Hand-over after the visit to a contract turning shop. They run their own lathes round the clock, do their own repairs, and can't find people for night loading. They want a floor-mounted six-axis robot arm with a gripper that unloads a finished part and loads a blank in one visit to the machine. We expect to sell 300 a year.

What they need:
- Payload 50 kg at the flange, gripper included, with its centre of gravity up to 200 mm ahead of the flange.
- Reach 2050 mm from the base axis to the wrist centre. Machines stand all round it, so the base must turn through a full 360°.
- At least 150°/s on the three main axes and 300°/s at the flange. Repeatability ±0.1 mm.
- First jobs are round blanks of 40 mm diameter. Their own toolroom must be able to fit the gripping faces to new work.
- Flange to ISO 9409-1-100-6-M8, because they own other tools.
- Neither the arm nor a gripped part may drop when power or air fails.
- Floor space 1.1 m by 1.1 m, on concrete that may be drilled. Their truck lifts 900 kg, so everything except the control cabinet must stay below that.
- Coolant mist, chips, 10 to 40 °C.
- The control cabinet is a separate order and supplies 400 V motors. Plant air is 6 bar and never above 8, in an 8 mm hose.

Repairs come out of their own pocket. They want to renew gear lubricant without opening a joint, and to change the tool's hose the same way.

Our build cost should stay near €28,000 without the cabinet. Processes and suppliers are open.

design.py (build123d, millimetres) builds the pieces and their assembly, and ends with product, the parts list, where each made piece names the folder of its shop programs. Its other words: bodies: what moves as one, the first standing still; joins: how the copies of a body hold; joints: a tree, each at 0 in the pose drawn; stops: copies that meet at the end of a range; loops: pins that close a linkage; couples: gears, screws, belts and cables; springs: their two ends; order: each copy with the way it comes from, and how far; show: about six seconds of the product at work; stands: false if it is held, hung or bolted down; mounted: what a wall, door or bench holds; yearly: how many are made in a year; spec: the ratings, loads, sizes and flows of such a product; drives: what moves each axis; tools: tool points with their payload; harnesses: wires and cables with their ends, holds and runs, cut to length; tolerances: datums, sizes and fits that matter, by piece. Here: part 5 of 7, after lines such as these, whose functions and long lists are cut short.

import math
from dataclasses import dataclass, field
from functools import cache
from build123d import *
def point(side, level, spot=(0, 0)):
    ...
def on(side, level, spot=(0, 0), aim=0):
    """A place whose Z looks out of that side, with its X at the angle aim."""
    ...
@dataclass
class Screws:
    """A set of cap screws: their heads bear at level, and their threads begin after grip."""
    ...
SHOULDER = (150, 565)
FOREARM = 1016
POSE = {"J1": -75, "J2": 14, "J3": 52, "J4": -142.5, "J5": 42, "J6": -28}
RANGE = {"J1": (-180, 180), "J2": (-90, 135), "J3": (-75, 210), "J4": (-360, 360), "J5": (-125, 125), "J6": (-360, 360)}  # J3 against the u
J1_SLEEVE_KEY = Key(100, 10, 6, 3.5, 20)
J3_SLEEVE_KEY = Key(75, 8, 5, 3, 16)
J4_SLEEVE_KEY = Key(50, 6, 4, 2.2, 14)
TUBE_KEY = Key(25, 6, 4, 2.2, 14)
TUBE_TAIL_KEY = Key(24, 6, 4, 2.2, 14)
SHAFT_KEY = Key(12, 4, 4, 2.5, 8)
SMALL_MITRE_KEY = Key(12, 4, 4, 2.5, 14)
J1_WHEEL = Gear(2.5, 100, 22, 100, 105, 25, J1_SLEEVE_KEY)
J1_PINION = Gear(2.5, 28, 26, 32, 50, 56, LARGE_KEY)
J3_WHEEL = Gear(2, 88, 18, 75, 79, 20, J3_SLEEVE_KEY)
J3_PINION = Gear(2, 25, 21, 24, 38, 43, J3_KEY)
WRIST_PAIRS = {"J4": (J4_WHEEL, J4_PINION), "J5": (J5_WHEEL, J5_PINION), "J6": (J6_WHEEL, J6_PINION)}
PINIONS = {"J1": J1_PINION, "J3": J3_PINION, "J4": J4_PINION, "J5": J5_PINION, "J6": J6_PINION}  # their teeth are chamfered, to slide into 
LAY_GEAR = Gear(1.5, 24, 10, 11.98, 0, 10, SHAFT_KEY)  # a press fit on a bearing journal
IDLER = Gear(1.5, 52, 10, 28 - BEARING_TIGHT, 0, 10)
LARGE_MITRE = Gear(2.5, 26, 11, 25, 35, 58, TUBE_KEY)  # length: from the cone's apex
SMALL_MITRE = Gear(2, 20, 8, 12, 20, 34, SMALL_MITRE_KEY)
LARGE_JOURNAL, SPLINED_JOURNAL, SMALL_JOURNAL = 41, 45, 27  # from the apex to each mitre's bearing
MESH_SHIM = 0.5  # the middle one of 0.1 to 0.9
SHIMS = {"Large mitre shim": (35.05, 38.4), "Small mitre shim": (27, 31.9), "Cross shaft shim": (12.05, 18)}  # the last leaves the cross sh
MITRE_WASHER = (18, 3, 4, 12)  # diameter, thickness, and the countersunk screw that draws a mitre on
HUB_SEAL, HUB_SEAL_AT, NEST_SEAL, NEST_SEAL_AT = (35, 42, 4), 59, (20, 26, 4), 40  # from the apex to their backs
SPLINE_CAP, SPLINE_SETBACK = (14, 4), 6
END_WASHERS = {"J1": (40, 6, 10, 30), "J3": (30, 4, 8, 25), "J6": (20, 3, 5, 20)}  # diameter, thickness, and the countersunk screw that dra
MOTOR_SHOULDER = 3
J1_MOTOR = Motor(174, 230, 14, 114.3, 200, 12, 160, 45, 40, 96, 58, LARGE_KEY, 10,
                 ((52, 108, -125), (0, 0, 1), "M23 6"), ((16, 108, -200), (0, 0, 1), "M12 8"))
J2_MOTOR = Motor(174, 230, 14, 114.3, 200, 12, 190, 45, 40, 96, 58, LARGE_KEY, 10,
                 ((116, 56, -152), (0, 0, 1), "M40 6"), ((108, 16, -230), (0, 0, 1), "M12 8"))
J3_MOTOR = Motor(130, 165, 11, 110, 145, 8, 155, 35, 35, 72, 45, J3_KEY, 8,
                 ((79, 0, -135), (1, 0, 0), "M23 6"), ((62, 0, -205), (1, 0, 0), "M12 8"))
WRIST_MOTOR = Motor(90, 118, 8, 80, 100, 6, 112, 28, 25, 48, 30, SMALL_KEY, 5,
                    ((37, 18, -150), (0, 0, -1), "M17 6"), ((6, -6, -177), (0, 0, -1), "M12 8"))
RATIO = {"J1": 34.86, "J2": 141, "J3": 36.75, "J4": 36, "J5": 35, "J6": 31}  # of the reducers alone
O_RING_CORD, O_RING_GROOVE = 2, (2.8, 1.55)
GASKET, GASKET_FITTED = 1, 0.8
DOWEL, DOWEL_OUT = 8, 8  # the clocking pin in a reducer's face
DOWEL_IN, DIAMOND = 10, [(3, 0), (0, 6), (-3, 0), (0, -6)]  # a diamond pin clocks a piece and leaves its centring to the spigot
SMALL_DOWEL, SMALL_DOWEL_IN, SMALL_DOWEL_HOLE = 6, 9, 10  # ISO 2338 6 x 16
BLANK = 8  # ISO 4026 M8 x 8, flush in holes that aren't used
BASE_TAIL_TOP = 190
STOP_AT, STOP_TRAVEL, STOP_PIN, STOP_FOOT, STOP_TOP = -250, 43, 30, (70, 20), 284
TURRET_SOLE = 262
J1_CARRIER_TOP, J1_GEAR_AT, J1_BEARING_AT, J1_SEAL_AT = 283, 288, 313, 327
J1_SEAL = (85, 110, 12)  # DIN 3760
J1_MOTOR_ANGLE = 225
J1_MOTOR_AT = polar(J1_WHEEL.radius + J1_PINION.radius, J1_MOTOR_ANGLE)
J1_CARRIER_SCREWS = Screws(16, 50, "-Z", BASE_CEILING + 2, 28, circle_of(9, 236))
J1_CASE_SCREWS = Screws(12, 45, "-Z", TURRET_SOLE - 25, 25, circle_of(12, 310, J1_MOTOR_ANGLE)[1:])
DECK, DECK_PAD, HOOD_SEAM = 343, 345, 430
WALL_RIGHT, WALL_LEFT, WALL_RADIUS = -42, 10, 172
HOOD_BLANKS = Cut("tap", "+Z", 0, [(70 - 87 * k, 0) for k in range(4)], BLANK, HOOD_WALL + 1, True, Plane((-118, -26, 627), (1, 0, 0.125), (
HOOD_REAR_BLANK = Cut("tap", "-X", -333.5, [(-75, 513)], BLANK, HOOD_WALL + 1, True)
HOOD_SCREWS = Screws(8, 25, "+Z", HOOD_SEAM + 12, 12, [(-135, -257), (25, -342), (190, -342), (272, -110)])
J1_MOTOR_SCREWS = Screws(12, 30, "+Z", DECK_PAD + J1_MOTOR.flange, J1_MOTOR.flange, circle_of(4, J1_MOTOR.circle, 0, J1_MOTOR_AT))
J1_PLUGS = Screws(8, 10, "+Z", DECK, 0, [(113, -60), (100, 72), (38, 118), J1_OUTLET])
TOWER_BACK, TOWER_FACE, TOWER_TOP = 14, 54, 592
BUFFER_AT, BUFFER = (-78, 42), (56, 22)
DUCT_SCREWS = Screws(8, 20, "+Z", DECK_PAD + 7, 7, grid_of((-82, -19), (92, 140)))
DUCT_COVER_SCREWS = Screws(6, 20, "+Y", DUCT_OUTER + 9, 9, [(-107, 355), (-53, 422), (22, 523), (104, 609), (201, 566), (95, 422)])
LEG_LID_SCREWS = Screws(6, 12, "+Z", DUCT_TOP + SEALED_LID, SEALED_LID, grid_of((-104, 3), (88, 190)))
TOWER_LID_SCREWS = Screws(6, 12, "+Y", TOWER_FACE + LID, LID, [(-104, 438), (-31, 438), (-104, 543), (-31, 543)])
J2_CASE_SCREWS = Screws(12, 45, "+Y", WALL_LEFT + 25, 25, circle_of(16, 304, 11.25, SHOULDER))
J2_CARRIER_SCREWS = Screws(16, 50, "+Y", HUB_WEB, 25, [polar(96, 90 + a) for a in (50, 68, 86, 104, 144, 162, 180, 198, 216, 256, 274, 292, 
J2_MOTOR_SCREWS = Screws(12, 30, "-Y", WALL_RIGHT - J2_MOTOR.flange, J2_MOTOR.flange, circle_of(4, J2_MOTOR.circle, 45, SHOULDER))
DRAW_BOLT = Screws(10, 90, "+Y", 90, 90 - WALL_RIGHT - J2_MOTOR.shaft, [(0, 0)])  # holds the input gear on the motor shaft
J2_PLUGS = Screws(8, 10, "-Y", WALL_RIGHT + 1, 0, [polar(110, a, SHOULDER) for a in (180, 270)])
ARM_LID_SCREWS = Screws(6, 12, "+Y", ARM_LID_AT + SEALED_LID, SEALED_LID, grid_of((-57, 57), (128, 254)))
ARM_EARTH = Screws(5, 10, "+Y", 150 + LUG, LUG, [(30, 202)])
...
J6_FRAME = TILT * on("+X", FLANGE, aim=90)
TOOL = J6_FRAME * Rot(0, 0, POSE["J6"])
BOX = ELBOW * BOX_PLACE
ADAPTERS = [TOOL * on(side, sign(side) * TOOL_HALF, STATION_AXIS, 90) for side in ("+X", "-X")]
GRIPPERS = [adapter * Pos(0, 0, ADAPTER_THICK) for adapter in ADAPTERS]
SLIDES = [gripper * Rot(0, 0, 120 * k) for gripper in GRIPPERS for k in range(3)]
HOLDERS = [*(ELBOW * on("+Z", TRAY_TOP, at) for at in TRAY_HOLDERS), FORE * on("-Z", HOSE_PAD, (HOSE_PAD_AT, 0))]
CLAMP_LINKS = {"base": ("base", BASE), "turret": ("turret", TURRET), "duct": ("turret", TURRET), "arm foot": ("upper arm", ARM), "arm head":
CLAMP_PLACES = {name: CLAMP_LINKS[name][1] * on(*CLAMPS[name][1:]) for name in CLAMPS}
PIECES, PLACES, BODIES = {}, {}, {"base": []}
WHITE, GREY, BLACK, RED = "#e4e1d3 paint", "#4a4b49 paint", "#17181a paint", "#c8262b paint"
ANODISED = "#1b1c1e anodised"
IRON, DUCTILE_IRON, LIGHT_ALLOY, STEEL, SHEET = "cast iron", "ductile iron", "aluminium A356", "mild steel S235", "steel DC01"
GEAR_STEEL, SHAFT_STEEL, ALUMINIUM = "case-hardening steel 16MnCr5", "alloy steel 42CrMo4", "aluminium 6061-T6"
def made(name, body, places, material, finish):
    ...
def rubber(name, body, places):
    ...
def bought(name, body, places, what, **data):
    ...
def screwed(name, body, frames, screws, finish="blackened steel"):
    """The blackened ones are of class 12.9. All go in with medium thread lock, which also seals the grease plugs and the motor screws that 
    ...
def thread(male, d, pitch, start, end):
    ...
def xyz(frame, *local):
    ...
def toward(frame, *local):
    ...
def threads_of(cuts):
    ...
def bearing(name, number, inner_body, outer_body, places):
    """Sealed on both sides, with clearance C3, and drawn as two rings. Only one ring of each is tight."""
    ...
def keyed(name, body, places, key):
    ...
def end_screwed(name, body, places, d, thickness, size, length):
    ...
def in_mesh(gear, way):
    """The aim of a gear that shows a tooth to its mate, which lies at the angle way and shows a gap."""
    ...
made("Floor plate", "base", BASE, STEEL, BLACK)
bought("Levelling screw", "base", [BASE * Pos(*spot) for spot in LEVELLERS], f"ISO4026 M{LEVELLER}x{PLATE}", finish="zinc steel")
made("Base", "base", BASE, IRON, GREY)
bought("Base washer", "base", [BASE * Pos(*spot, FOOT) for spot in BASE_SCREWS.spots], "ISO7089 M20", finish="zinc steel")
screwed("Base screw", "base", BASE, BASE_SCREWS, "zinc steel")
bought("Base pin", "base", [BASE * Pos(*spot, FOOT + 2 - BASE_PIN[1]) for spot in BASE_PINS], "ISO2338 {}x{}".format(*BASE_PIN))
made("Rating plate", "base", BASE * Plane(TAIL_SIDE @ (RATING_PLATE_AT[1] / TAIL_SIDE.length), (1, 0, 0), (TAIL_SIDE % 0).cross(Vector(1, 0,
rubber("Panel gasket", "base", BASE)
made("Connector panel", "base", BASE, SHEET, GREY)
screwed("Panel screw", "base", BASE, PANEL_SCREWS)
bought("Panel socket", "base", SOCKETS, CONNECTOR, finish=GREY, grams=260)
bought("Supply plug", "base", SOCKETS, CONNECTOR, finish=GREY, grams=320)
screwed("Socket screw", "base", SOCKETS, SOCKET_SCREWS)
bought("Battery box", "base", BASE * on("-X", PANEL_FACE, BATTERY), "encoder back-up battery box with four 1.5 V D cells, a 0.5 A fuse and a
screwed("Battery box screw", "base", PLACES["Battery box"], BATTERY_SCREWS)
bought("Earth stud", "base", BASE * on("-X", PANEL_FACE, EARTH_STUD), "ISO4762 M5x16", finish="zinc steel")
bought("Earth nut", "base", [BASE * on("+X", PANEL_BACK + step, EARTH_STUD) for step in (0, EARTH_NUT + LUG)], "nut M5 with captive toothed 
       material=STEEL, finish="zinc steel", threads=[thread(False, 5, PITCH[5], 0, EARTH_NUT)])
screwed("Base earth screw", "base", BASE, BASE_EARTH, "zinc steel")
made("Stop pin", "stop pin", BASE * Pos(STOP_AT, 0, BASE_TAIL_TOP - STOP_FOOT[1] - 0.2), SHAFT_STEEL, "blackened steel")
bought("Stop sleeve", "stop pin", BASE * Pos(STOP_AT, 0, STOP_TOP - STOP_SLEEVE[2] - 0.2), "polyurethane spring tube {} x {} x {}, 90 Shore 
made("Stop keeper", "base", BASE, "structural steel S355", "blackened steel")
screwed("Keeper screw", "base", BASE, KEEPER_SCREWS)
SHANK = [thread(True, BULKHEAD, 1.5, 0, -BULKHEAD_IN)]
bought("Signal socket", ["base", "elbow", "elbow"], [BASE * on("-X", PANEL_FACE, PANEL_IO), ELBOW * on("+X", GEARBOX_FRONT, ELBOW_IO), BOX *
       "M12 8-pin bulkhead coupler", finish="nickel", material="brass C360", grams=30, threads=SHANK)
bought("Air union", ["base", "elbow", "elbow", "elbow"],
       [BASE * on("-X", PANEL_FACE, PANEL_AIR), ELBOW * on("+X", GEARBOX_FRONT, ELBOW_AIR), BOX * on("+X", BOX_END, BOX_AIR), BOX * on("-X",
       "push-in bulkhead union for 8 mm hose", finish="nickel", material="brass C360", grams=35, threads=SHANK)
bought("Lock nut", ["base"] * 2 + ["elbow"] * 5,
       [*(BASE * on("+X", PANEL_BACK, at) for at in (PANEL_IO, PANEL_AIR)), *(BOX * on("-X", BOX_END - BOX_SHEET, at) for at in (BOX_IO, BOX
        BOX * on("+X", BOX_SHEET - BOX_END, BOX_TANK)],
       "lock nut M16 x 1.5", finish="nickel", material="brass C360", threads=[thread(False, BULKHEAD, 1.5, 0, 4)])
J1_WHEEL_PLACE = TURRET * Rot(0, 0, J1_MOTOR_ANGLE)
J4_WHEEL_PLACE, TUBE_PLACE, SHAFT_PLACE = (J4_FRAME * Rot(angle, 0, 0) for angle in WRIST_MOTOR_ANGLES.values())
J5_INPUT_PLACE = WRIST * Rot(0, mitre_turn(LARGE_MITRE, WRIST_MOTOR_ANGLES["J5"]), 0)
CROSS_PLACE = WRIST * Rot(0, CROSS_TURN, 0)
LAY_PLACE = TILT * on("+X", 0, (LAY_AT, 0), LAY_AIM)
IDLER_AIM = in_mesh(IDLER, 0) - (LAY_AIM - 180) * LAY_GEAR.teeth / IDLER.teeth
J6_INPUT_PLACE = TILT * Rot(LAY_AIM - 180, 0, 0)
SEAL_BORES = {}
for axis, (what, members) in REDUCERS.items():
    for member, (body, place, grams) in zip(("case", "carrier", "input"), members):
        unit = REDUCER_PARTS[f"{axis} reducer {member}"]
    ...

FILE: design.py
# motors; each rotor stands so that its pinion is in mesh
MOTORS = {
    "J1": (J1_MOTOR, "4.5 kW 22 N m, 76 N m peak, 4000 rpm", 35, (12500, 5200, 5000, 600), ["turret"], ["J1 rotor"],
           [(TURRET, "-Z", DECK_PAD, J1_MOTOR_AT, 45, in_mesh(J1_PINION, J1_MOTOR_ANGLE + 180))]),
    "J2": (J2_MOTOR, "5.5 kW 30 N m, 100 N m peak, 4200 rpm", 35, (16000, 7000, 5000, 600), ["turret"], ["J2 rotor"], [(TURRET, "+Y", WALL_RIGHT, SHOULDER, -90, 0)]),
    "J3": (J3_MOTOR, "2.7 kW 12 N m, 46 N m peak, 4000 rpm", 15, (7600, 3600, 2200, 400), ["elbow"], ["J3 rotor"], [(ELBOW, "+Y", 0, J3_MOTOR_AT, 180, in_mesh(J3_PINION, 180))]),
    "Wrist": (WRIST_MOTOR, "1 kW 4 N m, 9 N m peak, 5000 rpm", 5, (2800, 1200, 800, 200), ["elbow"] * 3, ["J4 rotor", "J5 rotor", "J6 rotor"],
              [(ELBOW, "+X", MOTOR_WALL, WRIST_MOTOR_AT[axis], aim, in_mesh(PINIONS[axis], angle + 180)) for (axis, angle), aim in zip(WRIST_MOTOR_ANGLES.items(), (180, 180, 180))]),
}
for name, (motor, rating, brake, masses, links, rotors, mounts) in MOTORS.items():
    what = f"AC servo motor 400 V {rating}, with shaft seal, 24 V spring brake {brake} N m and absolute encoder"
    fixed = [frame * on(side, level, at, aim) for frame, side, level, at, aim, _ in mounts]
    turning = [frame * on(side, level, at, aim) for frame, side, level, at, _, aim in mounts]
    for member, grams, finish in zip(("stator", "rotor", "brake", "encoder"), masses, (BLACK, "steel", GREY, "red plastic")):
        bought(f"{name} motor {member}", rotors if member == "rotor" else links, turning if member == "rotor" else fixed, what, finish=finish, grams=grams)
    keyed(f"{name} motor key", rotors, [place * Pos(0, 0, motor_key_at(motor)) for place in turning], motor.key)
    hole = SEAL_BORES[f"{name} motor"] = round(motor.pilot + 2.8)
    bought(f"{name} motor O-ring", links, [place * Pos(0, 0, -O_RING_GROOVE[1] / 2) for place in fixed], f"ORING {hole}x{O_RING_CORD}", material="rubber NBR")
    PIECES[f"{name} motor rotor"]["threads"] = threads_of(motor_taps(motor))
ROTORS = dict(zip(("J1", "J3", "J4", "J5", "J6"), PLACES["J1 motor rotor"] + PLACES["J3 motor rotor"] + PLACES["Wrist motor rotor"]))
for axis, pinion in PINIONS.items():
    made(f"{axis} pinion", f"{axis} rotor", ROTORS[axis] * on("-Z", MOTOR_SHOULDER + pinion.length), SHAFT_STEEL, "steel")
PINION_ENDS = {axis: ROTORS[axis] * Pos(0, 0, MOTOR_SHOULDER + pinion.length) for axis, pinion in PINIONS.items()}
for axis, washer in END_WASHERS.items():
    end_screwed(f"{axis} pinion", f"{axis} rotor", PINION_ENDS[axis] * Pos(0, 0, washer[1]), *washer)
made("Pinion journal", ["J4 rotor", "J5 rotor"], [PINION_ENDS[axis] for axis in PINION_BEARING_AT], GEAR_STEEL, "steel")
bought("Pinion bearing", "elbow", [place * Pos(0, 0, SHIM) for place in PLACES["Pinion journal"]], "drawn-cup needle roller bearing HK 1210, 12 x 16 x 10", material="bearing steel 100Cr6", finish="steel", grams=5)
for axis, length in (("J4", 65), ("J5", 45)):
    screwed(f"{axis} pinion screw", f"{axis} rotor", PINION_ENDS[axis], Screws(WRIST_MOTOR.tap, length, "+Z", PINION_JOURNAL_END, 0, [(0, 0)]))

# J1 and the turret
made("J1 cable pipe", "base", BASE, "steel C45", "steel")
made("J1 pipe liner", "base", BASE, "acetal (POM)", "white plastic")
screwed("J1 carrier screw", "base", BASE, J1_CARRIER_SCREWS)
screwed("J1 case screw", "turret", TURRET, J1_CASE_SCREWS)
made("J1 centre gear", "J1 centre gear", J1_WHEEL_PLACE * Pos(0, 0, J1_GEAR_AT), SHAFT_STEEL, "steel")
made("J1 gear spacer", "J1 centre gear", TURRET, "structural steel S355", "steel")
keyed("J1 gear key", "J1 centre gear", J1_WHEEL_PLACE * Pos(0, 0, REDUCER_PARTS["J1 reducer input"].key[1]), J1_SLEEVE_KEY)
bearing("J1 gear bearing", "6820", "J1 centre gear", ["base", "turret"], [BASE * Pos(0, 0, z) for z in (J1_CARRIER_TOP - 13, J1_BEARING_AT)])
bought("J1 lip seal", "turret", TURRET * on("-Z", J1_SEAL_AT + J1_SEAL[2]), "shaft seal DIN 3760 A 85x110x12", material="rubber NBR", finish="black rubber", grams=70)
made("Turret", "turret", TURRET, DUCTILE_IRON, WHITE)
screwed("J1 motor screw", "turret", TURRET, J1_MOTOR_SCREWS)
screwed("J1 grease plug", "turret", TURRET, J1_PLUGS)
made("Turret hood", "turret", TURRET, LIGHT_ALLOY, WHITE)
screwed("Hood screw", "turret", TURRET, HOOD_SCREWS)
bought("Hood blanking screw", "turret", [TURRET * place for place in HOOD_BLANKS.places + HOOD_REAR_BLANK.places], f"ISO4026 M{BLANK}x{BLANK}", finish="blackened steel")
made("Cable duct", "turret", TURRET, DUCTILE_IRON, WHITE)
made("J2 liner", "turret", J2_FRAME, "acetal (POM)", "white plastic")
screwed("Duct screw", "turret", TURRET, DUCT_SCREWS)
made("Duct cover", "turret", TURRET, LIGHT_ALLOY, WHITE)
screwed("Duct cover screw", "turret", TURRET, DUCT_COVER_SCREWS)
rubber("Duct lid gasket", "turret", TURRET)
made("Duct lid", "turret", TURRET, SHEET, WHITE)
screwed("Duct lid screw", "turret", TURRET, LEG_LID_SCREWS)
made("Tower lid", "turret", TURRET, SHEET, WHITE)
screwed("Tower lid screw", "turret", TURRET, TOWER_LID_SCREWS)
bought("J2 buffer", "turret", [TURRET * on("+Z", TOWER_TOP, BUFFER_AT), TURRET * FRONT_BUFFER], "rubber buffer 56 x 22 on a steel stud M10",
       finish="black rubber", grams=110, threads=[thread(True, 10, 1.5, 0, -16)])

# J2 and the upper arm
screwed("J2 case screw", "turret", TURRET, J2_CASE_SCREWS)
screwed("J2 motor screw", "turret", TURRET, J2_MOTOR_SCREWS)
screwed("J2 draw bolt", "J2 rotor", J2_FRAME, DRAW_BOLT)
screwed("J2 grease plug", "turret", TURRET, J2_PLUGS)
made("Upper arm", "upper arm", ARM, IRON, WHITE)
screwed("J2 carrier screw", "upper arm", ARM, J2_CARRIER_SCREWS)

screwed("Arm earth screw", "upper arm", ARM, ARM_EARTH, "zinc steel")
bought("Arm blanking screw", "upper arm", [ARM * place * Pos(0, 0, -sunk) for cut, sunk in zip(ARM_BLANKS, (12, 6)) for place in cut.places], f"ISO4026 M{BLANK}x{BLANK}", finish="blackened steel")
rubber("Arm lid gasket", "upper arm", ARM)
made("Arm lid", "upper arm", ARM, SHEET, WHITE)
screwed("Arm lid screw", "upper arm", ARM, ARM_LID_SCREWS)
rubber("Head lid gasket", "upper arm", ARM)
made("Arm head lid", "upper arm", ARM, SHEET, WHITE)
screwed("Head lid screw", "upper arm", ARM, HEAD_LID_SCREWS)

# J3 and the elbow
made("J3 cable pipe", "upper arm", J3_FRAME, "steel C45", "steel")
made("J3 pipe liner", "upper arm", J3_FRAME, "acetal (POM)", "white plastic")
screwed("J3 carrier screw", "upper arm", J3_FRAME, J3_CARRIER_SCREWS)
screwed("J3 case screw", "elbow", ELBOW, J3_CASE_SCREWS)
made("J3 centre gear", "J3 centre gear", ELBOW * on("-Y", J3_GEAR_AT), SHAFT_STEEL, "steel")
made("J3 gear spacer", "J3 centre gear", ELBOW, "structural steel S355", "steel")
keyed("J3 gear key", "J3 centre gear", ELBOW * on("+Y", REDUCER_PARTS["J3 reducer input"].key[1]), J3_SLEEVE_KEY)
bearing("J3 gear bearing", "6815", "J3 centre gear", ["upper arm", "elbow"], [ELBOW * on("+Y", y) for y in (J3_BACK, J3_BEARING_AT)])
bought("J3 lip seal", "elbow", ELBOW * on("+Y", J3_SEAL_AT), "shaft seal DIN 3760 A 60x80x8", material="rubber NBR", finish="black rubber", grams=30)
made("Elbow housing", "elbow", ELBOW, LIGHT_ALLOY, WHITE)
screwed("J3 motor screw", "elbow", ELBOW, J3_MOTOR_SCREWS)
screwed("J3 grease plug", "elbow", ELBOW, J3_PLUGS)
for (name, port), (body, frame) in zip(GREASE_PORTS.items(), (("base", BASE), ("upper arm", ARM), ("upper arm", ARM), ("elbow", ELBOW))):
    bought(f"{name} plug", body, frame * port.places[0], f"ISO4026 M{port.d}x{port.d}", finish="blackened steel")  # with thread sealant
rubber("Motor cover gasket", "elbow", ELBOW * SEAM)
made("Motor cover", "elbow", ELBOW, LIGHT_ALLOY, WHITE)
screwed("Motor cover screw", "elbow", ELBOW, MOTOR_COVER_SCREWS)
rubber("Side cover gasket", "elbow", ELBOW)
made("Side cover", "elbow", ELBOW, LIGHT_ALLOY, WHITE)
screwed("Side cover screw", "elbow", ELBOW, SIDE_COVER_SCREWS)


def on_flank(inner, outer, hand):
    """The place of a stop pad on a flank of the elbow's lug."""
    along = (point("Y", 0, outer) - point("Y", 0, inner)).normalized()
    return ELBOW * Plane(point("Y", ELBOW_LUG_FACE - STOP_PAD[1] / 2, outer) - along * (STOP_PAD[0] / 2 + 8), along, along.cross(Vector(0, hand, 0))).location


rubber("Stop pad", "elbow", [on_flank(*ELBOW_LUG[:2], -1), on_flank(*ELBOW_LUG[:1:-1], 1)])

# the wrist's drives, from the rear motors to the flange
screwed("Wrist motor screw", "elbow", ELBOW, WRIST_MOTOR_SCREWS)
screwed("Gearbox grease plug", "elbow", ELBOW, GEARBOX_PLUGS)
screwed("J4 case screw", "elbow", J4_FRAME, J4_CASE_SCREWS)
made("J4 gear", "J4 gear", J4_WHEEL_PLACE * on("-X", WHEEL_AT["J4"]), SHAFT_STEEL, "steel")
keyed("J4 gear key", "J4 gear", J4_WHEEL_PLACE * on("+X", REDUCER_PARTS["J4 reducer input"].key[1]), J4_SLEEVE_KEY)
made("J5 gear", "J5 tube", TUBE_PLACE * on("+X", WHEEL_AT["J5"]), SHAFT_STEEL, "steel")
made("J5 drive tube", "J5 tube", TUBE_PLACE, SHAFT_STEEL, "steel")
keyed("J5 gear key", "J5 tube", TUBE_PLACE * on("+X", TUBE_KEYS[0][1]), TUBE_TAIL_KEY)
bearing("Tube bearing", "6805", "J5 tube", "J4 gear", FORE * on("+X", TUBE_BEARING_AT))
made("J6 gear", "J6 shaft", SHAFT_PLACE * on("-X", WHEEL_AT["J6"]), SHAFT_STEEL, "steel")
made("J6 drive shaft", "J6 shaft", SHAFT_PLACE, SHAFT_STEEL, "steel")
made("Steady bush", "J6 shaft", FORE * on("+X", STEADY_AT), "phosphor bronze", "bronze")
bought("Tube lip seal", "forearm", FORE * on("-X", TUBE_SEAL_AT), "shaft seal DIN 3760 A {}x{}x{}".format(*TUBE_SEAL), material="rubber NBR", finish="black rubber", grams=8)
bought("Shaft lip seal", "J5 tube", FORE * on("-X", SHAFT_SEAL_AT), "shaft seal VC {}x{}x{}, steel-reinforced".format(*SHAFT_SEAL), material="rubber NBR", finish="black rubber", grams=1)
made("Forearm", "forearm", FORE, LIGHT_ALLOY, WHITE)
screwed("Forearm screw", "forearm", FORE, FOREARM_SCREWS)
made("Wrist body", "forearm", WRIST, LIGHT_ALLOY, WHITE)  # its flange and the gear lid bear metal on metal, with a film of flange sealant
made("Wrist spacer", "forearm", WRIST, ALUMINIUM, "aluminium")
screwed("Spacer screw", "forearm", WRIST, SPACER_SCREWS)
SEAL_BORES["Spacer"] = SPACER_LAND[0] - 3
bought("Spacer O-ring", "forearm", WRIST * on("+X", sum(SPACER_GROOVE) / 2), f"ORING {SEAL_BORES['Spacer']}x{O_RING_CORD}", material="rubber NBR")
screwed("Wrist screw", "forearm", WRIST, WRIST_SCREWS)
screwed("Mitre grease plug", "forearm", WRIST, MITRE_PLUGS)
rubber("Wrist buffer", "forearm", [WRIST * cut.places[0] * Pos(0, 0, -cut.depth) for cut in WRIST_BUFFER_SEATS])
LID_PLACE, COVER_PLACE = WRIST * Pos(0, -GASKET_FITTED, 0), TILT * Pos(0, GASKET_FITTED, 0)
rubber("Wrist lid gasket", "forearm", WRIST)
made("Wrist lid", "forearm", LID_PLACE, SHEET, WHITE)
screwed("Wrist lid screw", "forearm", LID_PLACE, WRIST_LID_SCREWS)
LARGE_MITRES = [TUBE_PLACE * on("-X", FOREARM), J5_INPUT_PLACE * on("+Y", 0)]
SMALL_MITRES = [SHAFT_PLACE * on("-X", FOREARM), CROSS_PLACE * on("+Y", 0), CROSS_PLACE * on("-Y", LAY_AT), LAY_PLACE]
SMALL_MITRE_BODIES = ["J6 shaft", "cross shaft", "cross shaft", "lay shaft"]
SMALL_MITRE_HOSTS = ["J5 tube", "J5 input", "tilting housing", "tilting housing"]
LARGE_BEARINGS = [place * Pos(0, 0, journal) for place, journal in zip(LARGE_MITRES, (SPLINED_JOURNAL, LARGE_JOURNAL))]
for size, gear, bodies, places in (("Large", LARGE_MITRE, ["J5 tube", "J5 input"], LARGE_MITRES), ("Small", SMALL_MITRE, SMALL_MITRE_BODIES, SMALL_MITRES)):
    what = f"ground mitre bevel gear, module {gear.module}, {gear.teeth} teeth, case-hardened"
    bought(f"{size} splined mitre gear", bodies[0], places[0], what + ", splined bore", material=GEAR_STEEL, finish="steel")
    bought(f"{size} mitre gear", bodies[1:], places[1:], what, material=GEAR_STEEL, finish="steel")
keyed("Mitre key", "J5 input", LARGE_MITRES[1] * Pos(0, 0, 48), TUBE_KEY)
keyed("Small mitre key", SMALL_MITRE_BODIES[1:], [place * Pos(0, 0, MITRE_KEY_AT) for place in SMALL_MITRES[1:]], SMALL_MITRE_KEY)
keyed("Shaft key", ["J6 shaft", "lay shaft", "J6 input"],
      [SHAFT_PLACE * on("+X", LONG_SHAFT_KEYS[0][1]), LAY_PLACE * Pos(0, 0, LAY_GEAR_AT + 5), J6_INPUT_PLACE * on("+X", LAY_GEAR_AT + 5)], SHAFT_KEY)
bearing("Large mitre bearing", "6807", ["J5 tube", "J5 input"], "forearm", LARGE_BEARINGS)
bearing("Small mitre bearing", "6804", SMALL_MITRE_BODIES, SMALL_MITRE_HOSTS, [place * Pos(0, 0, SMALL_JOURNAL) for place in SMALL_MITRES])
SMALL_SHIMS = [place * Pos(0, 0, SMALL_MITRE.length) for place in SMALL_MITRES]
for (name, (hole, d)), bodies, places in zip(SHIMS.items(), (["J5 tube", "J5 input"], SMALL_MITRE_HOSTS, "cross shaft"),
                                             ([place * Pos(0, 0, -MESH_SHIM) for place in LARGE_BEARINGS], SMALL_SHIMS, SMALL_SHIMS[2])):
    bought(name, bodies, places, f"precision shim ring {hole:.0f} x {d} x {MESH_SHIM}, picked from 0.1 to 0.9 in steps of 0.025", material="spring steel", finish="steel")
for name, body, size, level in (("Large mitre lip seal", "forearm", HUB_SEAL, HUB_SEAL_AT), ("Small mitre lip seal", "J5 tube", NEST_SEAL, NEST_SEAL_AT)):
    bought(name, body, WRIST * on("+X", -level), "shaft seal G {}x{}x{}, steel-reinforced".format(*size), material="rubber NBR", finish="black rubber", grams=3)
bought("Spline cap", "J6 shaft", WRIST * on("+X", -SMALL_MITRE_TOE - SPLINE_CAP[1]), f"cup core plug DIN 443, {SPLINE_CAP[0]} mm", material=SHEET, finish="zinc steel")
SCREWED_MITRES = [place * on("-Z", SMALL_MITRE_TOE - MITRE_WASHER[1]) for place in SMALL_MITRES[2:]]
end_screwed("Mitre", SMALL_MITRE_BODIES[2:], SCREWED_MITRES, *MITRE_WASHER)
IDLER_PLACE = TILT * on("+X", 0, (IDLER_AT, 0), IDLER_AIM)
bearing("Shaft bearing", "6001", ["J6 shaft", "lay shaft", "tilting housing"], ["elbow", "tilting housing", "idler"],
        [FORE * on("+X", GEAR_ROOM - 8), LAY_PLACE * Pos(0, 0, GEAR_POCKET - 8), IDLER_PLACE * Pos(0, 0, LAY_GEAR_AT + 2)])
bought("Shim ring", ["J6 shaft", "lay shaft"], [FORE * on("+X", GEAR_ROOM), LAY_PLACE * Pos(0, 0, GEAR_POCKET)], "support washer 12 x 17 x 2", material="spring steel", finish="steel")
made("Cross shaft", "cross shaft", SMALL_MITRES[1], SHAFT_STEEL, "steel")
screwed("J5 carrier screw", "forearm", WRIST, J5_CARRIER_SCREWS)
made("Tilting housing", "tilting housing", TILT, LIGHT_ALLOY, WHITE)
bought("J5 case pin", "tilting housing", TILT * on("+Y", J5_SEAT - SMALL_DOWEL_IN, J5_CASE_PIN), f"ISO2338 {SMALL_DOWEL}x16")
screwed("J5 case screw", "tilting housing", TILT, J5_CASE_SCREWS)
rubber("Round cover gasket", "tilting housing", TILT)
made("Round cover", "tilting housing", COVER_PLACE, ALUMINIUM, BLACK)
screwed("Round cover screw", "tilting housing", COVER_PLACE, ROUND_COVER_SCREWS)
screwed("Wrist grease plug", "tilting housing", COVER_PLACE, WRIST_PLUGS, "zinc steel")
made("Lay sleeve", "tilting housing", TILT * on("+X", 0, (LAY_AT, 0), -90), "steel C45", "steel")
bought("Lay sleeve screw", "tilting housing", TILT * on("-Z", -LAY_FLAT.floor - LAY_SCREW[1], LAY_SCREW_TAP.spots[0]), "ISO4026 M{}x{}".format(*LAY_SCREW), finish="blackened steel")
made("Lay shaft", "lay shaft", LAY_PLACE, SHAFT_STEEL, "steel")
made("Lay gear", ["lay shaft", "J6 input"], [LAY_PLACE * Pos(0, 0, LAY_GEAR_AT), J6_INPUT_PLACE * on("+X", LAY_GEAR_AT)], GEAR_STEEL, "steel")
made("Idler pin", "tilting housing", IDLER_PLACE, SHAFT_STEEL, "steel")
made("Idler gear", "idler", IDLER_PLACE * Pos(0, 0, LAY_GEAR_AT), GEAR_STEEL, "steel")
made("Gear lid", "tilting housing", TILT, STEEL, WHITE)
bought("Lid pin", "tilting housing", [TILT * on("+X", TILT_FRONT - SMALL_DOWEL_IN, spot) for spot in GEAR_LID_PINS], f"ISO2338 {SMALL_DOWEL}x16")
screwed("Gear lid screw", "tilting housing", TILT, GEAR_LID_SCREWS)
screwed("J6 case screw", "tilting housing", TILT, J6_CASE_SCREWS)
screwed("J6 grease plug", "tilting housing", TILT, [J6_INLET, J6_OUTLET])
made("Tool flange", "flange", TOOL, SHAFT_STEEL, "blackened steel")
screwed("Flange screw", "flange", TOOL, FLANGE_SCREWS)

# the double gripper
JAW_BODIES = [f"jaw {station}{k}" for station in "AB" for k in (1, 2, 3)]
GRIPPER_UNIT = f"pneumatic three-jaw centric gripper, cylinder bore {PISTON}, 6 bar, at most 8 bar, wedge hooks, with 24 V piston switch"
bought("Dowel pin", ["flange", "forearm"], [TOOL * on("+Z", -DOWEL_IN, FLANGE_PIN_AT), WRIST * on("+X", WRIST_FACE - DOWEL_IN, WRIST_PIN)], f"ISO2338 {DOWEL}x{2 * DOWEL_IN}")
bought("Diamond pin", "flange", TOOL * on("+Z", -FLANGE_THICK - DOWEL_IN, J6_CARRIER_PIN, J6_PIN_ANGLE), f"diamond locating pin {DOWEL} x {2 * DOWEL_IN}, hardened and ground", material="bearing steel 100Cr6", finish="steel")
bought("Tool pin", "flange", [TOOL * Pos(*BLOCK_PIN, NECK_LENGTH - SMALL_DOWEL_IN), *(adapter * Pos(ADAPTER_PIN, 0, -SMALL_DOWEL_IN) for adapter in ADAPTERS)], f"ISO2338 {SMALL_DOWEL}x16")
FEED_UNIT = "rotary feed-through for flange ISO 9409-1-100, four air ways and a six-way slip ring 24 V, with torque stay"
bought("Feed-through rotor", "flange", TOOL, FEED_UNIT, finish=ANODISED, material=ALUMINIUM, grams=2300, threads=threads_of(FEED_ROTOR_CUTS))
bought("Feed-through stator", "tilting housing", J6_FRAME, FEED_UNIT, finish=ANODISED, material=ALUMINIUM, grams=950, threads=threads_of([FEED_SOCKET_TAPS]))
screwed("Stay screw", "tilting housing", TILT, STAY_SCREWS)
screwed("Neck screw", "flange", TOOL, NECK_SCREWS)
made("Tool block", "flange", TOOL, ALUMINIUM, ANODISED)
screwed("Block screw", "flange", TOOL, BLOCK_SCREWS)
made("Tool plate", "flange", [TOOL * place for place in TOOL_PLATE_SCREWS.places], "brass C260", "brass")
screwed("Tool plate screw", "flange", TOOL, TOOL_PLATE_SCREWS)
bought("Tool gland", "flange", [TOOL * on("+Z", BLOCK_FRONT, at) for at in BLOCK_PORTS], "cable gland M16 x 1.5 with a three-hole insert", finish="black plastic", material="PA6", threads=SHANK)
made("Gripper adapter", "flange", ADAPTERS, ALUMINIUM, ANODISED)
screwed("Adapter screw", "flange", ADAPTERS, ADAPTER_SCREWS)
bought("Gripper body", "flange", GRIPPERS, GRIPPER_UNIT, finish="#a3202c paint", material=ALUMINIUM, grams=1500)
bought("Gripper piston", ["piston A", "piston B"], GRIPPERS, GRIPPER_UNIT, finish="steel", material=GEAR_STEEL, grams=500)
bought("Gripper slide", JAW_BODIES, SLIDES, GRIPPER_UNIT, finish="steel", material=GEAR_STEEL, grams=120, threads=threads_of([shifted(JAW_SCREWS, level=JAW_AT).threads()]))
screwed("Gripper screw", "flange", GRIPPERS, GRIPPER_SCREWS)
made("Gripper jaw", JAW_BODIES, [slide * Pos(0, 0, JAW_AT) for slide in SLIDES], "aluminium 7075-T6", "aluminium")
screwed("Jaw screw", JAW_BODIES, PLACES["Gripper jaw"], JAW_SCREWS, "zinc steel")

# hose pack, air tank and valve box
made("Hose tray", "elbow", ELBOW, STEEL, BLACK)
screwed("Tray screw, thread lock", "elbow", ELBOW, TRAY_SCREWS, "zinc steel")
screwed("Tray rear screw, thread lock", "elbow", ELBOW, TRAY_REAR_SCREWS, "zinc steel")
bought("Air tank", "elbow", ELBOW, "stainless air reservoir, 5 litres, 16 bar, with feet", finish="chrome", material="stainless steel 304", grams=3600, threads=threads_of(TANK_THREADS))
TANK_FITTINGS = {"Safety valve": "angle safety valve 8 bar", "Tank union": "push-in elbow union for 8 mm hose",
                 "Drain valve": "lockable mini ball valve 16 bar", "Pressure gauge": "pressure gauge 40 mm, 0 to 10 bar, rear entry"}  # the valve also dumps the air before service
for (name, what), port, aim in zip(TANK_FITTINGS.items(), TANK_PORTS, (40, 0, 180, 0)):
    bought(name, "elbow", ELBOW * port.places[0] * Rot(0, 0, aim), what, finish="brass", material="brass C360", threads=[thread(True, port.d, port.pitch, 0, -9)])
screwed("Tank screw, thread lock", "elbow", ELBOW, TANK_SCREWS, "zinc steel")
bought("Hose clamp", "elbow", HOLDERS[:2], "split conduit holder NW 29 with fixing jaws", finish="black plastic", material="PA6", grams=150)
bought("Spring guide", "elbow", HOLDERS[2], "split conduit holder NW 29 with trumpet sleeve and spring clamp", finish="black plastic", material="PA6", grams=150)
made("Hose spring", "elbow", HOLDERS[2] * SPRING_PLACE, "spring steel", "blackened steel")
# The collar's ribs sit in the conduit's corrugations
bought("Spring collar", "spring collar", HOLDERS[2] * SPRING_PLACE * Pos(0, 0, SPRING_FITTED), "split spring clamp collar for conduit NW 29", finish="black plastic", material="PA6")
bought("Hose guide", "forearm", HOLDERS[3], "split conduit holder NW 29 with sliding sleeve", finish="black plastic", material="PA6", grams=140)
bought("Tray nut", "elbow", [ELBOW * on("-Z", ELBOW_TOP, spot) for spot in TRAY_NUTS], f"CLINCH M{HOLDER_SCREWS.size}")
screwed("Holder screw", ["elbow", "elbow", "forearm"], [*HOLDERS[:2], HOLDERS[3]], HOLDER_SCREWS)
screwed("Guide screw", "elbow", HOLDERS[2], GUIDE_SCREWS)
GLAND_SHANK = [thread(True, GLAND, 1.5, 0, -12)]
bought("Hose gland", "elbow", BOX * on("+X", BOX_END, BOX_GLAND), "straight conduit gland NW 29, M32 x 1.5", finish="black plastic", material="PA6", threads=GLAND_SHANK)
bought("Gland nut", "elbow", BOX * on("-X", BOX_END - BOX_SHEET, BOX_GLAND), "lock nut M32 x 1.5", finish="black plastic", material="PA6", threads=[thread(False, GLAND, 1.5, 0, 7)])
bought("Hose plug", "tilting housing", J6_FRAME * FEED_SOCKET, "modular heavy-duty connector, keyed hood for conduit NW 29, with a four-way 4 mm air module and a six-way signal module",
       finish="black plastic", material="PA6", grams=140)
screwed("Hose plug screw", "tilting housing", PLACES["Hose plug"], HOSE_PLUG_SCREWS)
made("Valve box", "elbow", BOX, SHEET, RED)
made("Valve box side", "elbow", [BOX, BOX * Rot(0, 0, 180)], SHEET, RED)
made("Valve box rim", "elbow", BOX, STEEL, RED)
screwed("Box screw", "elbow", BOX, BOX_SCREWS)
rubber("Valve box gasket", "elbow", BOX)
made("Valve box cover", "elbow", BOX, SHEET, RED)
screwed("Box cover screw", "elbow", BOX, BOX_COVER_SCREWS, "zinc steel")

# A coil opens its gripper. Without current the valve's spring closes it, and without supply air the tank behind the check valve keeps it closed.
bought("Valve manifold", "elbow", BOX * Pos(*VALVES_AT), "manifold of two spring-return 5/2 solenoid valves 24 V 1 W, with inlet check valve, common exhaust port and pressure switch", finish="aluminium", grams=380)
bought("Exhaust silencer", "elbow", BOX * on("+X", BOX_END, BOX_EXHAUST), "sintered bronze silencer on a push-in bulkhead union for 8 mm hose", finish="bronze", material="brass C360", grams=50, threads=SHANK)
bought("Box vent", "elbow", BOX * on("+X", BOX_END, BOX_VENT), "pressure-equalising breather vent M16 x 1.5, IP66", finish="black plastic", material="PA6", threads=SHANK)
bought("Manifold stud", "elbow", [BOX * Pos(*spot) for spot in STUD_SPOTS], f"STUD M{VALVE_STUDS.size}x{VALVE_STUDS.length}")
bought("Manifold nut", "elbow", [BOX * Pos(*spot, VALVE_STUDS.level) for spot in STUD_SPOTS], f"ISO10511 M{VALVE_STUDS.size}")
bought("Board standoff", "elbow", [BOX * Pos(*spot) for spot in STANDOFF_SPOTS], f"STANDOFF M3x{STANDOFF}")
made("Valve board", "elbow", BOX * Pos(*BOARD_AT, STANDOFF), "FR4", "green plastic")
screwed("Board screw", "elbow", PLACES["Valve board"], BOARD_SCREWS)

# harness clamps
CLAMP_KINDS = {"Base clamp": ["base"], "Turret clamp": ["turret"], "Arm clamp": ["duct", "arm foot", "elbow"]}
for name, where in CLAMP_KINDS.items():
    bought(name, [CLAMP_LINKS[at][0] for at in where], [CLAMP_PLACES[at] for at in where], f"hinged cushioned cable clamp {CLAMPS[where[0]][0]} mm with latch", finish="zinc steel", grams=30)
# The harness turns freely in the guide at the arm's head, so that the twist of J3 spreads down the whole arm.
bought("Arm guide", "upper arm", CLAMP_PLACES["arm head"], f"hinged cable guide ring {CLAMPS['arm head'][0]} mm with latch", finish="black plastic", material="PA6")
bought("Clamp screw", [link for link, _ in CLAMP_LINKS.values()], [place * Pos(0, 0, CLAMP_BAND) for place in CLAMP_PLACES.values()], "ISO4762 M6x12")

# ================================================================ motion
JOINTS, COUPLES = [], []


def hinge(name, parent, body, frame, way, at=(0, 0, 0), **words):
    limits = {"range": [end - POSE[name] for end in RANGE[name]]} if name in RANGE else {}
    JOINTS.append({"name": name, "type": "hinge", "on": parent, "moves": body, "at": xyz(frame, *at), "axis": toward(frame, *way), **limits, **words})


def geared(body, parent, frame, way, at, drive, ratio, between, **words):
    """A shaft on a hinge of its own name that follows another joint."""
    hinge(body, parent, body, frame, way, at)
    COUPLES.append({"follows": body, "drive": drive, "ratio": ratio, "between": between, **words})


def reduced(axis, body, parent, frame, way, at, hand=1, output="carrier"):
    geared(body, parent, frame, way, at, axis, hand * RATIO[axis], [f"{axis} reducer input-1", f"{axis} reducer {output}-1"], unit=True)


AHEAD, LEFT, UP, BACK, RIGHT, DOWN = (1, 0, 0), (0, 1, 0), (0, 0, 1), (-1, 0, 0), (0, -1, 0), (0, 0, -1)
hinge("J1", "base", "turret", BASE, UP, (0, 0, TURRET_SOLE - 30))
hinge("J2", "turret", "upper arm", J2_FRAME, LEFT, (0, WALL_LEFT, 0))
hinge("J3", "upper arm", "elbow", J3_FRAME, RIGHT, (0, J3_SEAT + 20, 0))
hinge("J4", "elbow", "forearm", J4_FRAME, AHEAD, (J4_SEAT + 10, 0, 0), after={"spring collar": SPRING_DRAWN})
hinge("J5", "forearm", "tilting housing", WRIST, LEFT, (0, J5_SEAT, 0))
hinge("J6", "tilting housing", "flange", TOOL, UP, (0, 0, -2 * FLANGE_THICK))

reduced("J1", "J1 centre gear", "turret", TURRET, UP, (0, 0, J1_BEARING_AT), -1)
geared("J1 rotor", "turret", TURRET, UP, (*J1_MOTOR_AT, DECK_PAD), "J1 centre gear", -J1_WHEEL.teeth / J1_PINION.teeth, ["J1 pinion-1", "J1 centre gear-1"])
reduced("J2", "J2 rotor", "turret", J2_FRAME, LEFT, (0, WALL_RIGHT, 0))
reduced("J3", "J3 centre gear", "elbow", ELBOW, LEFT, (0, J3_BEARING_AT, 0))
geared("J3 rotor", "elbow", ELBOW, LEFT, point("Y", 0, J3_MOTOR_AT), "J3 centre gear", -J3_WHEEL.teeth / J3_PINION.teeth, ["J3 pinion-1", "J3 centre gear-1"])
reduced("J4", "J4 gear", "elbow", J4_FRAME, AHEAD, (J4_SEAT, 0, 0))
# Rolling J4 also turns the J5 and J6 trains, and tilting J5 the J6 train; the controller adds these turns to their motors.
reduced("J5", "J5 input", "forearm", WRIST, LEFT, (0, LARGE_JOURNAL, 0), -1, "case")
geared("J5 tube", "forearm", WRIST, AHEAD, (-LARGE_JOURNAL, 0, 0), "J5 input", 1, ["Large splined mitre gear-1", "Large mitre gear-1"])
reduced("J6", "J6 input", "tilting housing", TILT, AHEAD, (J6_SEAT, 0, 0))
geared("idler", "tilting housing", TILT, AHEAD, (LAY_GEAR_AT, IDLER_AT, 0), "J6 input", -LAY_GEAR.teeth / IDLER.teeth, ["Idler gear-1", "Lay gear-2"])
geared("lay shaft", "tilting housing", TILT, AHEAD, (GEAR_POCKET, LAY_AT, 0), "idler", -IDLER.teeth / LAY_GEAR.teeth, ["Lay gear-1", "Idler gear-1"])
geared("cross shaft", "tilting housing", WRIST, LEFT, (0, LAY_AT - SMALL_JOURNAL, 0), "lay shaft", 1, ["Small mitre gear-2", "Small mitre gear-3"])
geared("J6 shaft", "elbow", J4_FRAME, AHEAD, (GEAR_ROOM, 0, 0), "cross shaft", 1, ["Small splined mitre gear-1", "Small mitre gear-1"])
for axis, at in WRIST_MOTOR_AT.items():
    geared(f"{axis} rotor", "elbow", ELBOW, AHEAD, (MOTOR_WALL, *at), {"J4": "J4 gear", "J5": "J5 tube", "J6": "J6 shaft"}[axis],
           -WRIST_PAIRS[axis][0].teeth / PINIONS[axis].teeth, [f"{axis} pinion-1", f"{axis} gear-1"])

# The turret's lug pushes the stop pin across its slot, so that J1 turns a full 360 degrees; the slide is listed on its own
JOINTS.append({"name": "stop pin", "type": "slide", "on": "base", "moves": "stop pin", "at": xyz(BASE, STOP_AT, 0, BASE_TAIL_TOP), "axis": toward(BASE, *LEFT), "range": [-STOP_TRAVEL, STOP_TRAVEL]})
STOPS = [{"joint": "stop pin", "at": end, "between": ["Stop pin-1", "Base-1"]} for end in (-STOP_TRAVEL, STOP_TRAVEL)]

# The conduit guides the collar and draws it forward as J4 winds it on; the slide is listed on its own
SPRING_FRAME = PLACES["Hose spring"][0]
JOINTS.append({"name": "spring collar", "type": "slide", "on": "elbow", "moves": "spring collar", "at": xyz(SPRING_FRAME, 0, 0, SPRING_FITTED), "axis": toward(SPRING_FRAME, *DOWN),
               "range": [0, SPRING_STROKE], "holds_by": "load"})
SPRINGS = [{"copy": "Hose spring-1", "from": ["elbow", xyz(SPRING_FRAME, 0, 0, 0)], "to": ["spring collar", xyz(SPRING_FRAME, 0, 0, SPRING_FITTED)]}]

LOOPS = []
for n, (station, gripper) in enumerate(zip("AB", GRIPPERS), 1):
    JOINTS.append({"name": f"grip {station}", "type": "slide", "on": "flange", "moves": f"piston {station}", "at": xyz(gripper, 0, 0, 9), "axis": toward(gripper, *UP), "range": [0, PISTON_STROKE]})
    STOPS += [{"joint": f"grip {station}", "at": end, "between": [f"Gripper piston-{n}", f"Gripper body-{n}"]} for end in (0, PISTON_STROKE)]
for jaw, slide in zip(JAW_BODIES, SLIDES):
    JOINTS.append({"name": jaw, "type": "slide", "on": "flange", "moves": jaw, "at": xyz(slide, 40, 0, 50), "axis": toward(slide, *AHEAD)})
    LOOPS.append({"between": [f"piston {jaw[-2]}", jaw], "type": "slot", "at": xyz(slide, WEDGE_PIN[0], 0, WEDGE_PIN[1]), "axis": toward(slide, *LEFT), "along": toward(slide, *WEDGE)})

MOTOR_OF = {"J1": "J1 motor {}-1", "J2": "J2 motor {}-1", "J3": "J3 motor {}-1", "J4": "Wrist motor {}-1", "J5": "Wrist motor {}-2", "J6": "Wrist motor {}-3"}
RATINGS = {"J1": (1960, 4900, 175), "J2": (3136, 7840, 175), "J3": (1176, 2940, 175), "J4": (265, 662, 250), "J5": (270, 640, 250), "J6": (235, 530, 355)}
DRIVES = [{"joint": axis, "by": [MOTOR_OF[axis].format("stator"), MOTOR_OF[axis].format("rotor")], "rated": rated, "peak": peak, "speed": speed, "brake": True,
           **({"with": "J4"} if axis in ("J5", "J6") else {})} for axis, (rated, peak, speed) in RATINGS.items()]
DRIVES += [{"joint": f"grip {station}", "by": [f"Gripper body-{n}", f"Gripper piston-{n}"], "rated": 3300, "peak": 3600, "speed": 80} for n, station in enumerate("AB", 1)]

SHOW = [
    {"move": {"J1": 20, "J2": 30, "J3": -30, "J4": -37.5, "J5": -64, "J6": 28, "spring collar": 30, "grip A": PISTON_STROKE, "grip B": PISTON_STROKE}, "seconds": 1.2},
    {"move": {"grip A": 0}, "seconds": 0.3},
    {"move": {"J1": -95, "J2": -25, "J3": -50, "J5": -29}, "seconds": 1.5},
    {"move": {"J2": 10, "J3": -35, "J5": -49, "J6": 118}, "seconds": 0.9},
    {"move": {"grip B": 0}, "seconds": 0.3},
    {"move": {"J6": -62}, "seconds": 0.9},
    {"move": {"grip A": PISTON_STROKE}, "seconds": 0.3},
    {"move": {**dict.fromkeys(POSE, 0), "grip A": 0, "spring collar": 0}, "seconds": 1.5}]

# ================================================================ press fits, bonds and welds
# Keys (P9), dowels (m6) and lip seals have their interference in their tolerance and are drawn size on size.
# Clinch nuts, studs and standoffs are squeezed into the sheet, and the two cable pipes also get a sealing retaining compound
PRESSED = {
    "Floor plate-1": ["Base pin-1", "Base pin-2"],
    "Base-1": ["J1 cable pipe-1"],
    "Stop pin-1": ["Stop sleeve-1"],
    "Turret-1": ["J1 lip seal-1"],
    "Cable duct-1": ["J2 liner-1"],
    "Upper arm-1": ["J3 cable pipe-1"],
    "Elbow housing-1": ["J3 lip seal-1", "Shaft bearing outer ring-1", "Pinion bearing-1", "Pinion bearing-2"],
    **{f"{axis} cable pipe-1": [f"{axis} pipe liner-1"] for axis in ("J1", "J3")},
    **{f"{axis} reducer input-1": [f"{axis} gear bearing inner ring-1", f"{axis} gear bearing inner ring-2", f"{axis} centre gear-1", f"{axis} gear key-1"] for axis in ("J1", "J3")},
    **{motor.format("rotor"): [motor.format("key")] for motor in MOTOR_OF.values()},
    **{f"Pinion journal-{n}": [f"{axis} pinion-1"] for n, axis in enumerate(PINION_BEARING_AT, 1)},
    "J4 reducer input-1": ["J4 gear-1", "J4 gear key-1"],
    "J4 reducer carrier-1": ["Tube lip seal-1"],
    "J5 drive tube-1": ["J5 gear-1", "J5 gear key-1", "Tube bearing inner ring-1", "Shaft lip seal-1"],
    "J6 drive shaft-1": ["J6 gear-1", "Shaft key-1"],
    "Small splined mitre gear-1": ["Small mitre bearing inner ring-1", "Spline cap-1"],
    "Large splined mitre gear-1": ["Small mitre lip seal-1"],
    "Wrist spacer-1": ["Large mitre lip seal-1"],
    **{f"Small mitre gear-{n}": [f"Small mitre bearing inner ring-{n + 1}"] for n in (1, 2, 3)},
    "Wrist body-1": ["Large mitre bearing outer ring-1"],
    "J5 reducer carrier-1": ["Large mitre bearing outer ring-2"],
    "J5 reducer input-1": ["Mitre key-1"],
    "Cross shaft-1": ["Small mitre gear-1", "Small mitre key-1", "Small mitre key-2"],
    "Lay shaft-1": ["Lay gear-1", "Small mitre key-3", "Shaft key-2", "Shaft bearing inner ring-2"],
    "Tilting housing-1": ["Idler pin-1", "Lid pin-1", "Lid pin-2", "J5 case pin-1"],
    "Idler gear-1": ["Shaft bearing outer ring-3"],
    "J6 reducer input-1": ["Lay gear-2", "Shaft key-3"],
    "J6 reducer carrier-1": ["Diamond pin-1"],
    "Tool flange-1": ["Dowel pin-1"],
    "Forearm-1": ["Dowel pin-2"],
    "Feed-through rotor-1": ["Tool pin-1"],
    "Tool block-1": ["Tool pin-2", "Tool pin-3"],
    "Valve box-1": ["Manifold stud-1", "Manifold stud-2", *(f"Board standoff-{n}" for n in (1, 2, 3, 4))],
    "Hose tray-1": [f"Tray nut-{n}" for n in (1, 2, 3, 4)],
}
BONDED = {
    "Base-1": ["Rating plate-1"],
    "Turret-1": ["J1 gear bearing outer ring-2"],
    "J1 reducer carrier-1": ["J1 gear bearing outer ring-1"],
    "Elbow housing-1": ["J3 gear bearing outer ring-2", "Stop pad-1", "Stop pad-2"],
    "J3 reducer carrier-1": ["J3 gear bearing outer ring-1"],
    "J4 reducer input-1": ["Tube bearing outer ring-1"],
    "J6 drive shaft-1": ["Shaft bearing inner ring-1", "Steady bush-1"],
    "Wrist body-1": ["Wrist buffer-1", "Wrist buffer-2"],
    "Large splined mitre gear-1": ["Large mitre bearing inner ring-1", "Small mitre bearing outer ring-1"],
    "Large mitre gear-1": ["Large mitre bearing inner ring-2", "Small mitre bearing outer ring-2"],
    "J5 reducer case-1": ["Small mitre bearing outer ring-3"],
    "J5 reducer input-1": ["Large mitre gear-1"],
    "Lay sleeve-1": ["Small mitre bearing outer ring-4", "Shaft bearing outer ring-2"],
    "Idler pin-1": ["Shaft bearing inner ring-3"],
}
WELDED = {"Valve box-1": ["Valve box side-1", "Valve box side-2", "Valve box rim-1"], "Valve box rim-1": ["Valve box side-1", "Valve box side-2"]}
JOINS = [[part, host, how] for how, hosts in (("press", PRESSED), ("glue", BONDED), ("weld", WELDED)) for host, parts in hosts.items() for part in parts]


# ================================================================ order of assembly
def copies(*names):
    """A piece's name stands for all of its copies."""
    return [copy for name in names for copy in ([f"{name}-{k + 1}" for k in range(len(PLACES[name]))] if name in PLACES else [name])]


def place_of(copy):
    name, number = copy.rsplit("-", 1)
    return PLACES[name][int(number) - 1]


def first(*names):
    return [{"put": copies(*names)}]


def put(frame, way, travel, *names):
    return [{"put": copies(*names), "from": toward(frame, *way), "travel": travel}]


def led(frame, moves, *names):
    return [{"put": copies(*names), "path": [toward(frame, *move) for move in moves]}]

def fit(*names, way=UP, travel=80):
    """Each comes along its own axis, one name after the other."""
    steps = []
    for name in names:
        sets = {}
        for copy in copies(name):
            sets.setdefault(tuple(toward(place_of(copy), *way)), []).append(copy)
        steps += [{"put": alike, "from": list(side), "travel": travel} for side, alike in sets.items()]
    return steps


def fit_beside(name, lift, centre, reach=500):
    """Each copy is brought in from the side, toward the axis through centre, and then pushed home."""
    steps = []
    for copy in copies(name):
        out = -(place_of(copy).inverse() * centre).position
        steps += led(place_of(copy), [(0, 0, lift), Vector(out.X, out.Y).normalized() * reach], copy)
    return steps


def lay_keys(*names):
    return fit(*names, way=AHEAD, travel=12)


def rings(name, n=1):
    return f"{name} inner ring-{n}", f"{name} outer ring-{n}"


def reducer(axis):
    return [f"{axis} reducer {member}" for member in ("case", "carrier", "input")]


def group(name, steps, frame, *moves):
    """Built aside, then brought in; the moves lead from its place outward."""
    if len(moves) > 1:
        return [{"group": name, "steps": steps}, *led(frame, moves, "@" + name)]
    move = Vector(*moves[0])
    return [{"group": name, "steps": steps}, *put(frame, move.normalized(), move.length, "@" + name)]


def pinion_steps(axis):
    """The pinion slides onto its shaft and is drawn home by a screw, so that no force goes through the motor's bearings."""
    if axis in END_WASHERS:
        return fit(f"{axis} pinion", way=DOWN) + fit(f"{axis} pinion washer", f"{axis} pinion screw")
    n = list(PINION_BEARING_AT).index(axis) + 1
    steps = first(f"{axis} pinion") + fit(f"Pinion journal-{n}")
    return group(f"{axis} pinion with journal", steps, ROTORS[axis], (0, 0, 40)) + fit(f"{axis} pinion screw")


def motor_group(axis, frame, *moves):
    part = MOTOR_OF[axis].format
    steps = first(*map(part, ("stator", "rotor", "brake", "encoder"))) + fit(part("O-ring")) + lay_keys(part("key"))
    return group(f"{axis} motor", steps + (pinion_steps(axis) if axis in PINIONS else []), frame, *moves)


def closed(frame, way, travel, *names):
    """A gasket or shim, then what lies on it."""
    return [step for name in names for step in put(frame, way, travel, name)]


def small_mitre_steps(gear, n, more=()):
    """Its shim, and then the gear with its bearing pressed on."""
    steps = first(gear) + put(place_of(gear), UP, 30, *rings("Small mitre bearing", n)) + list(more)
    return fit(f"Small mitre shim-{n}", way=DOWN, travel=30) + group(f"small mitre {n}", steps, place_of(gear), (0, 0, -30))


def hollow_drive(axis, frame, way):
    """The centre gear and its bearings are pressed onto the input sleeve while that stands on the anvil; then the sleeve slides into the reducer."""
    case, carrier, shaft = reducer(axis)
    pressed = (first(shaft) + put(frame, -Vector(*way), 40, *rings(f"{axis} gear bearing")) + put(frame, way, 80, f"{axis} gear spacer") + lay_keys(f"{axis} gear key")
               + put(frame, way, 80, f"{axis} centre gear") + put(frame, way, 80, *rings(f"{axis} gear bearing", 2)))
    return first(case, carrier) + group(f"{axis} input sleeve", pressed, frame, Vector(*way) * 80) + put(frame, way, 80, f"{axis} case O-ring")


TURRET_STEPS = first("Turret") + put(TURRET, DOWN, 100, "J1 lip seal") + group("J1 drive", hollow_drive("J1", TURRET, UP), TURRET, (0, 0, -100)) + fit("J1 case screw", "J2 buffer-2")
PEDESTAL_STEPS = (first("Base") + put(BASE, UP, 60, "J1 cable pipe") + put(BASE, UP, 200, "J1 pipe liner")
                  + fit("Rating plate", "J1 outlet plug", "Stop pin", "Stop keeper", "Keeper screw", "Stop sleeve", "Base earth screw", "Base clamp", "Clamp screw-1", travel=120)
                  + put(BASE, UP, 200, "J1 carrier O-ring") + group("turret", TURRET_STEPS, BASE, (0, 0, 200)) + fit("J1 carrier screw", travel=220))
ARM_STEPS = (first("Upper arm") + put(ARM, RIGHT, 60, "J3 cable pipe") + put(ARM, RIGHT, 160, "J3 pipe liner")
             + fit("Arm blanking screw", "J2 outlet plug", "J3 outlet plug", "Arm clamp-2", "Arm guide", "Clamp screw-4", "Clamp screw-5", "Arm earth screw", travel=110))
J2_STEPS = first(*reducer("J2")) + put(TURRET, RIGHT, 60, "J2 case O-ring") + put(TURRET, LEFT, 60, "J2 carrier O-ring")
ELBOW_STEPS = (first("Elbow housing") + put(ELBOW, LEFT, 130, "J3 lip seal") + put(ELBOW, AHEAD, 120, *rings("Shaft bearing")) + put(ELBOW, BACK, 200, "Pinion bearing") + fit("Stop pad", travel=15)
               + group("J3 drive", hollow_drive("J3", ELBOW, RIGHT), ELBOW, (0, 120, 0)) + fit("J3 case screw", "J3 carrier O-ring") + fit("J3 grease plug", "J3 inlet plug", "Arm clamp-3", "Clamp screw-6", travel=180))
LONG_SHAFT_STEPS = first("J6 drive shaft") + put(ELBOW, AHEAD, FOREARM - STEADY_AT, "Steady bush")
# Tube and shaft go in tail first, so that no lip passes over a spline or the steady bush.
J4_STEPS = (first(*reducer("J4")) + put(ELBOW, BACK, 60, "J4 case O-ring") + lay_keys("J4 gear key") + put(ELBOW, BACK, 40, "J4 gear") + put(ELBOW, BACK, 40, *rings("Tube bearing"))
            + put(ELBOW, AHEAD, 30, "J4 carrier O-ring", "Tube lip seal") + put(ELBOW, AHEAD, 140, "J5 drive tube") + lay_keys("J5 gear key") + put(ELBOW, BACK, 40, "J5 gear")
            + put(ELBOW, BACK, 40, "Shaft lip seal") + group("long shaft", LONG_SHAFT_STEPS, ELBOW, (900, 0, 0))
            + lay_keys("Shaft key-1") + put(ELBOW, BACK, 40, "J6 gear") + put(ELBOW, BACK, 40, "Shim ring-1"))
MITRE_STEPS = (first("Large splined mitre gear") + fit("Small mitre lip seal", "Large mitre shim-1", travel=40) + small_mitre_steps("Small splined mitre gear-1", 1, fit("Spline cap")))
SEAL_CARRIER_STEPS = first("Wrist spacer") + fit("Large mitre lip seal", "Spacer O-ring", travel=100)
CROSS_STEPS = first("Cross shaft") + lay_keys("Small mitre key-1") + put(WRIST, RIGHT, 30, "Small mitre gear-1") + put(WRIST, LEFT, 80, *rings("Small mitre bearing", 2))
J5_STEPS = (first(*reducer("J5")) + put(WRIST, RIGHT, 40, "J5 case O-ring") + led(place_of("Mitre key-1"), [(3, 0, 0), (0, 0, -40)], "Mitre key")
            + put(WRIST, RIGHT, 30, *rings("Large mitre bearing", 2)) + closed(WRIST, RIGHT, 40, "Large mitre shim-2", "Large mitre gear", "Small mitre shim-2")
            + group("cross shaft", CROSS_STEPS, WRIST, (0, -100, 0)) + put(WRIST, LEFT, 30, "Cross shaft shim") + led(place_of("Small mitre key-2"), [(3, 0, 0), (0, 0, -30)], "Small mitre key-2")
            + small_mitre_steps("Small mitre gear-2", 3) + fit("Mitre washer-1", "Mitre screw-1"))
LAY_SHAFT_STEPS = first("Lay shaft") + put(TILT, AHEAD, 30, *rings("Shaft bearing", 2)) + put(TILT, AHEAD, 30, "Shim ring-2") + lay_keys("Small mitre key-3", "Shaft key-2") + put(TILT, AHEAD, 30, "Lay gear-1")
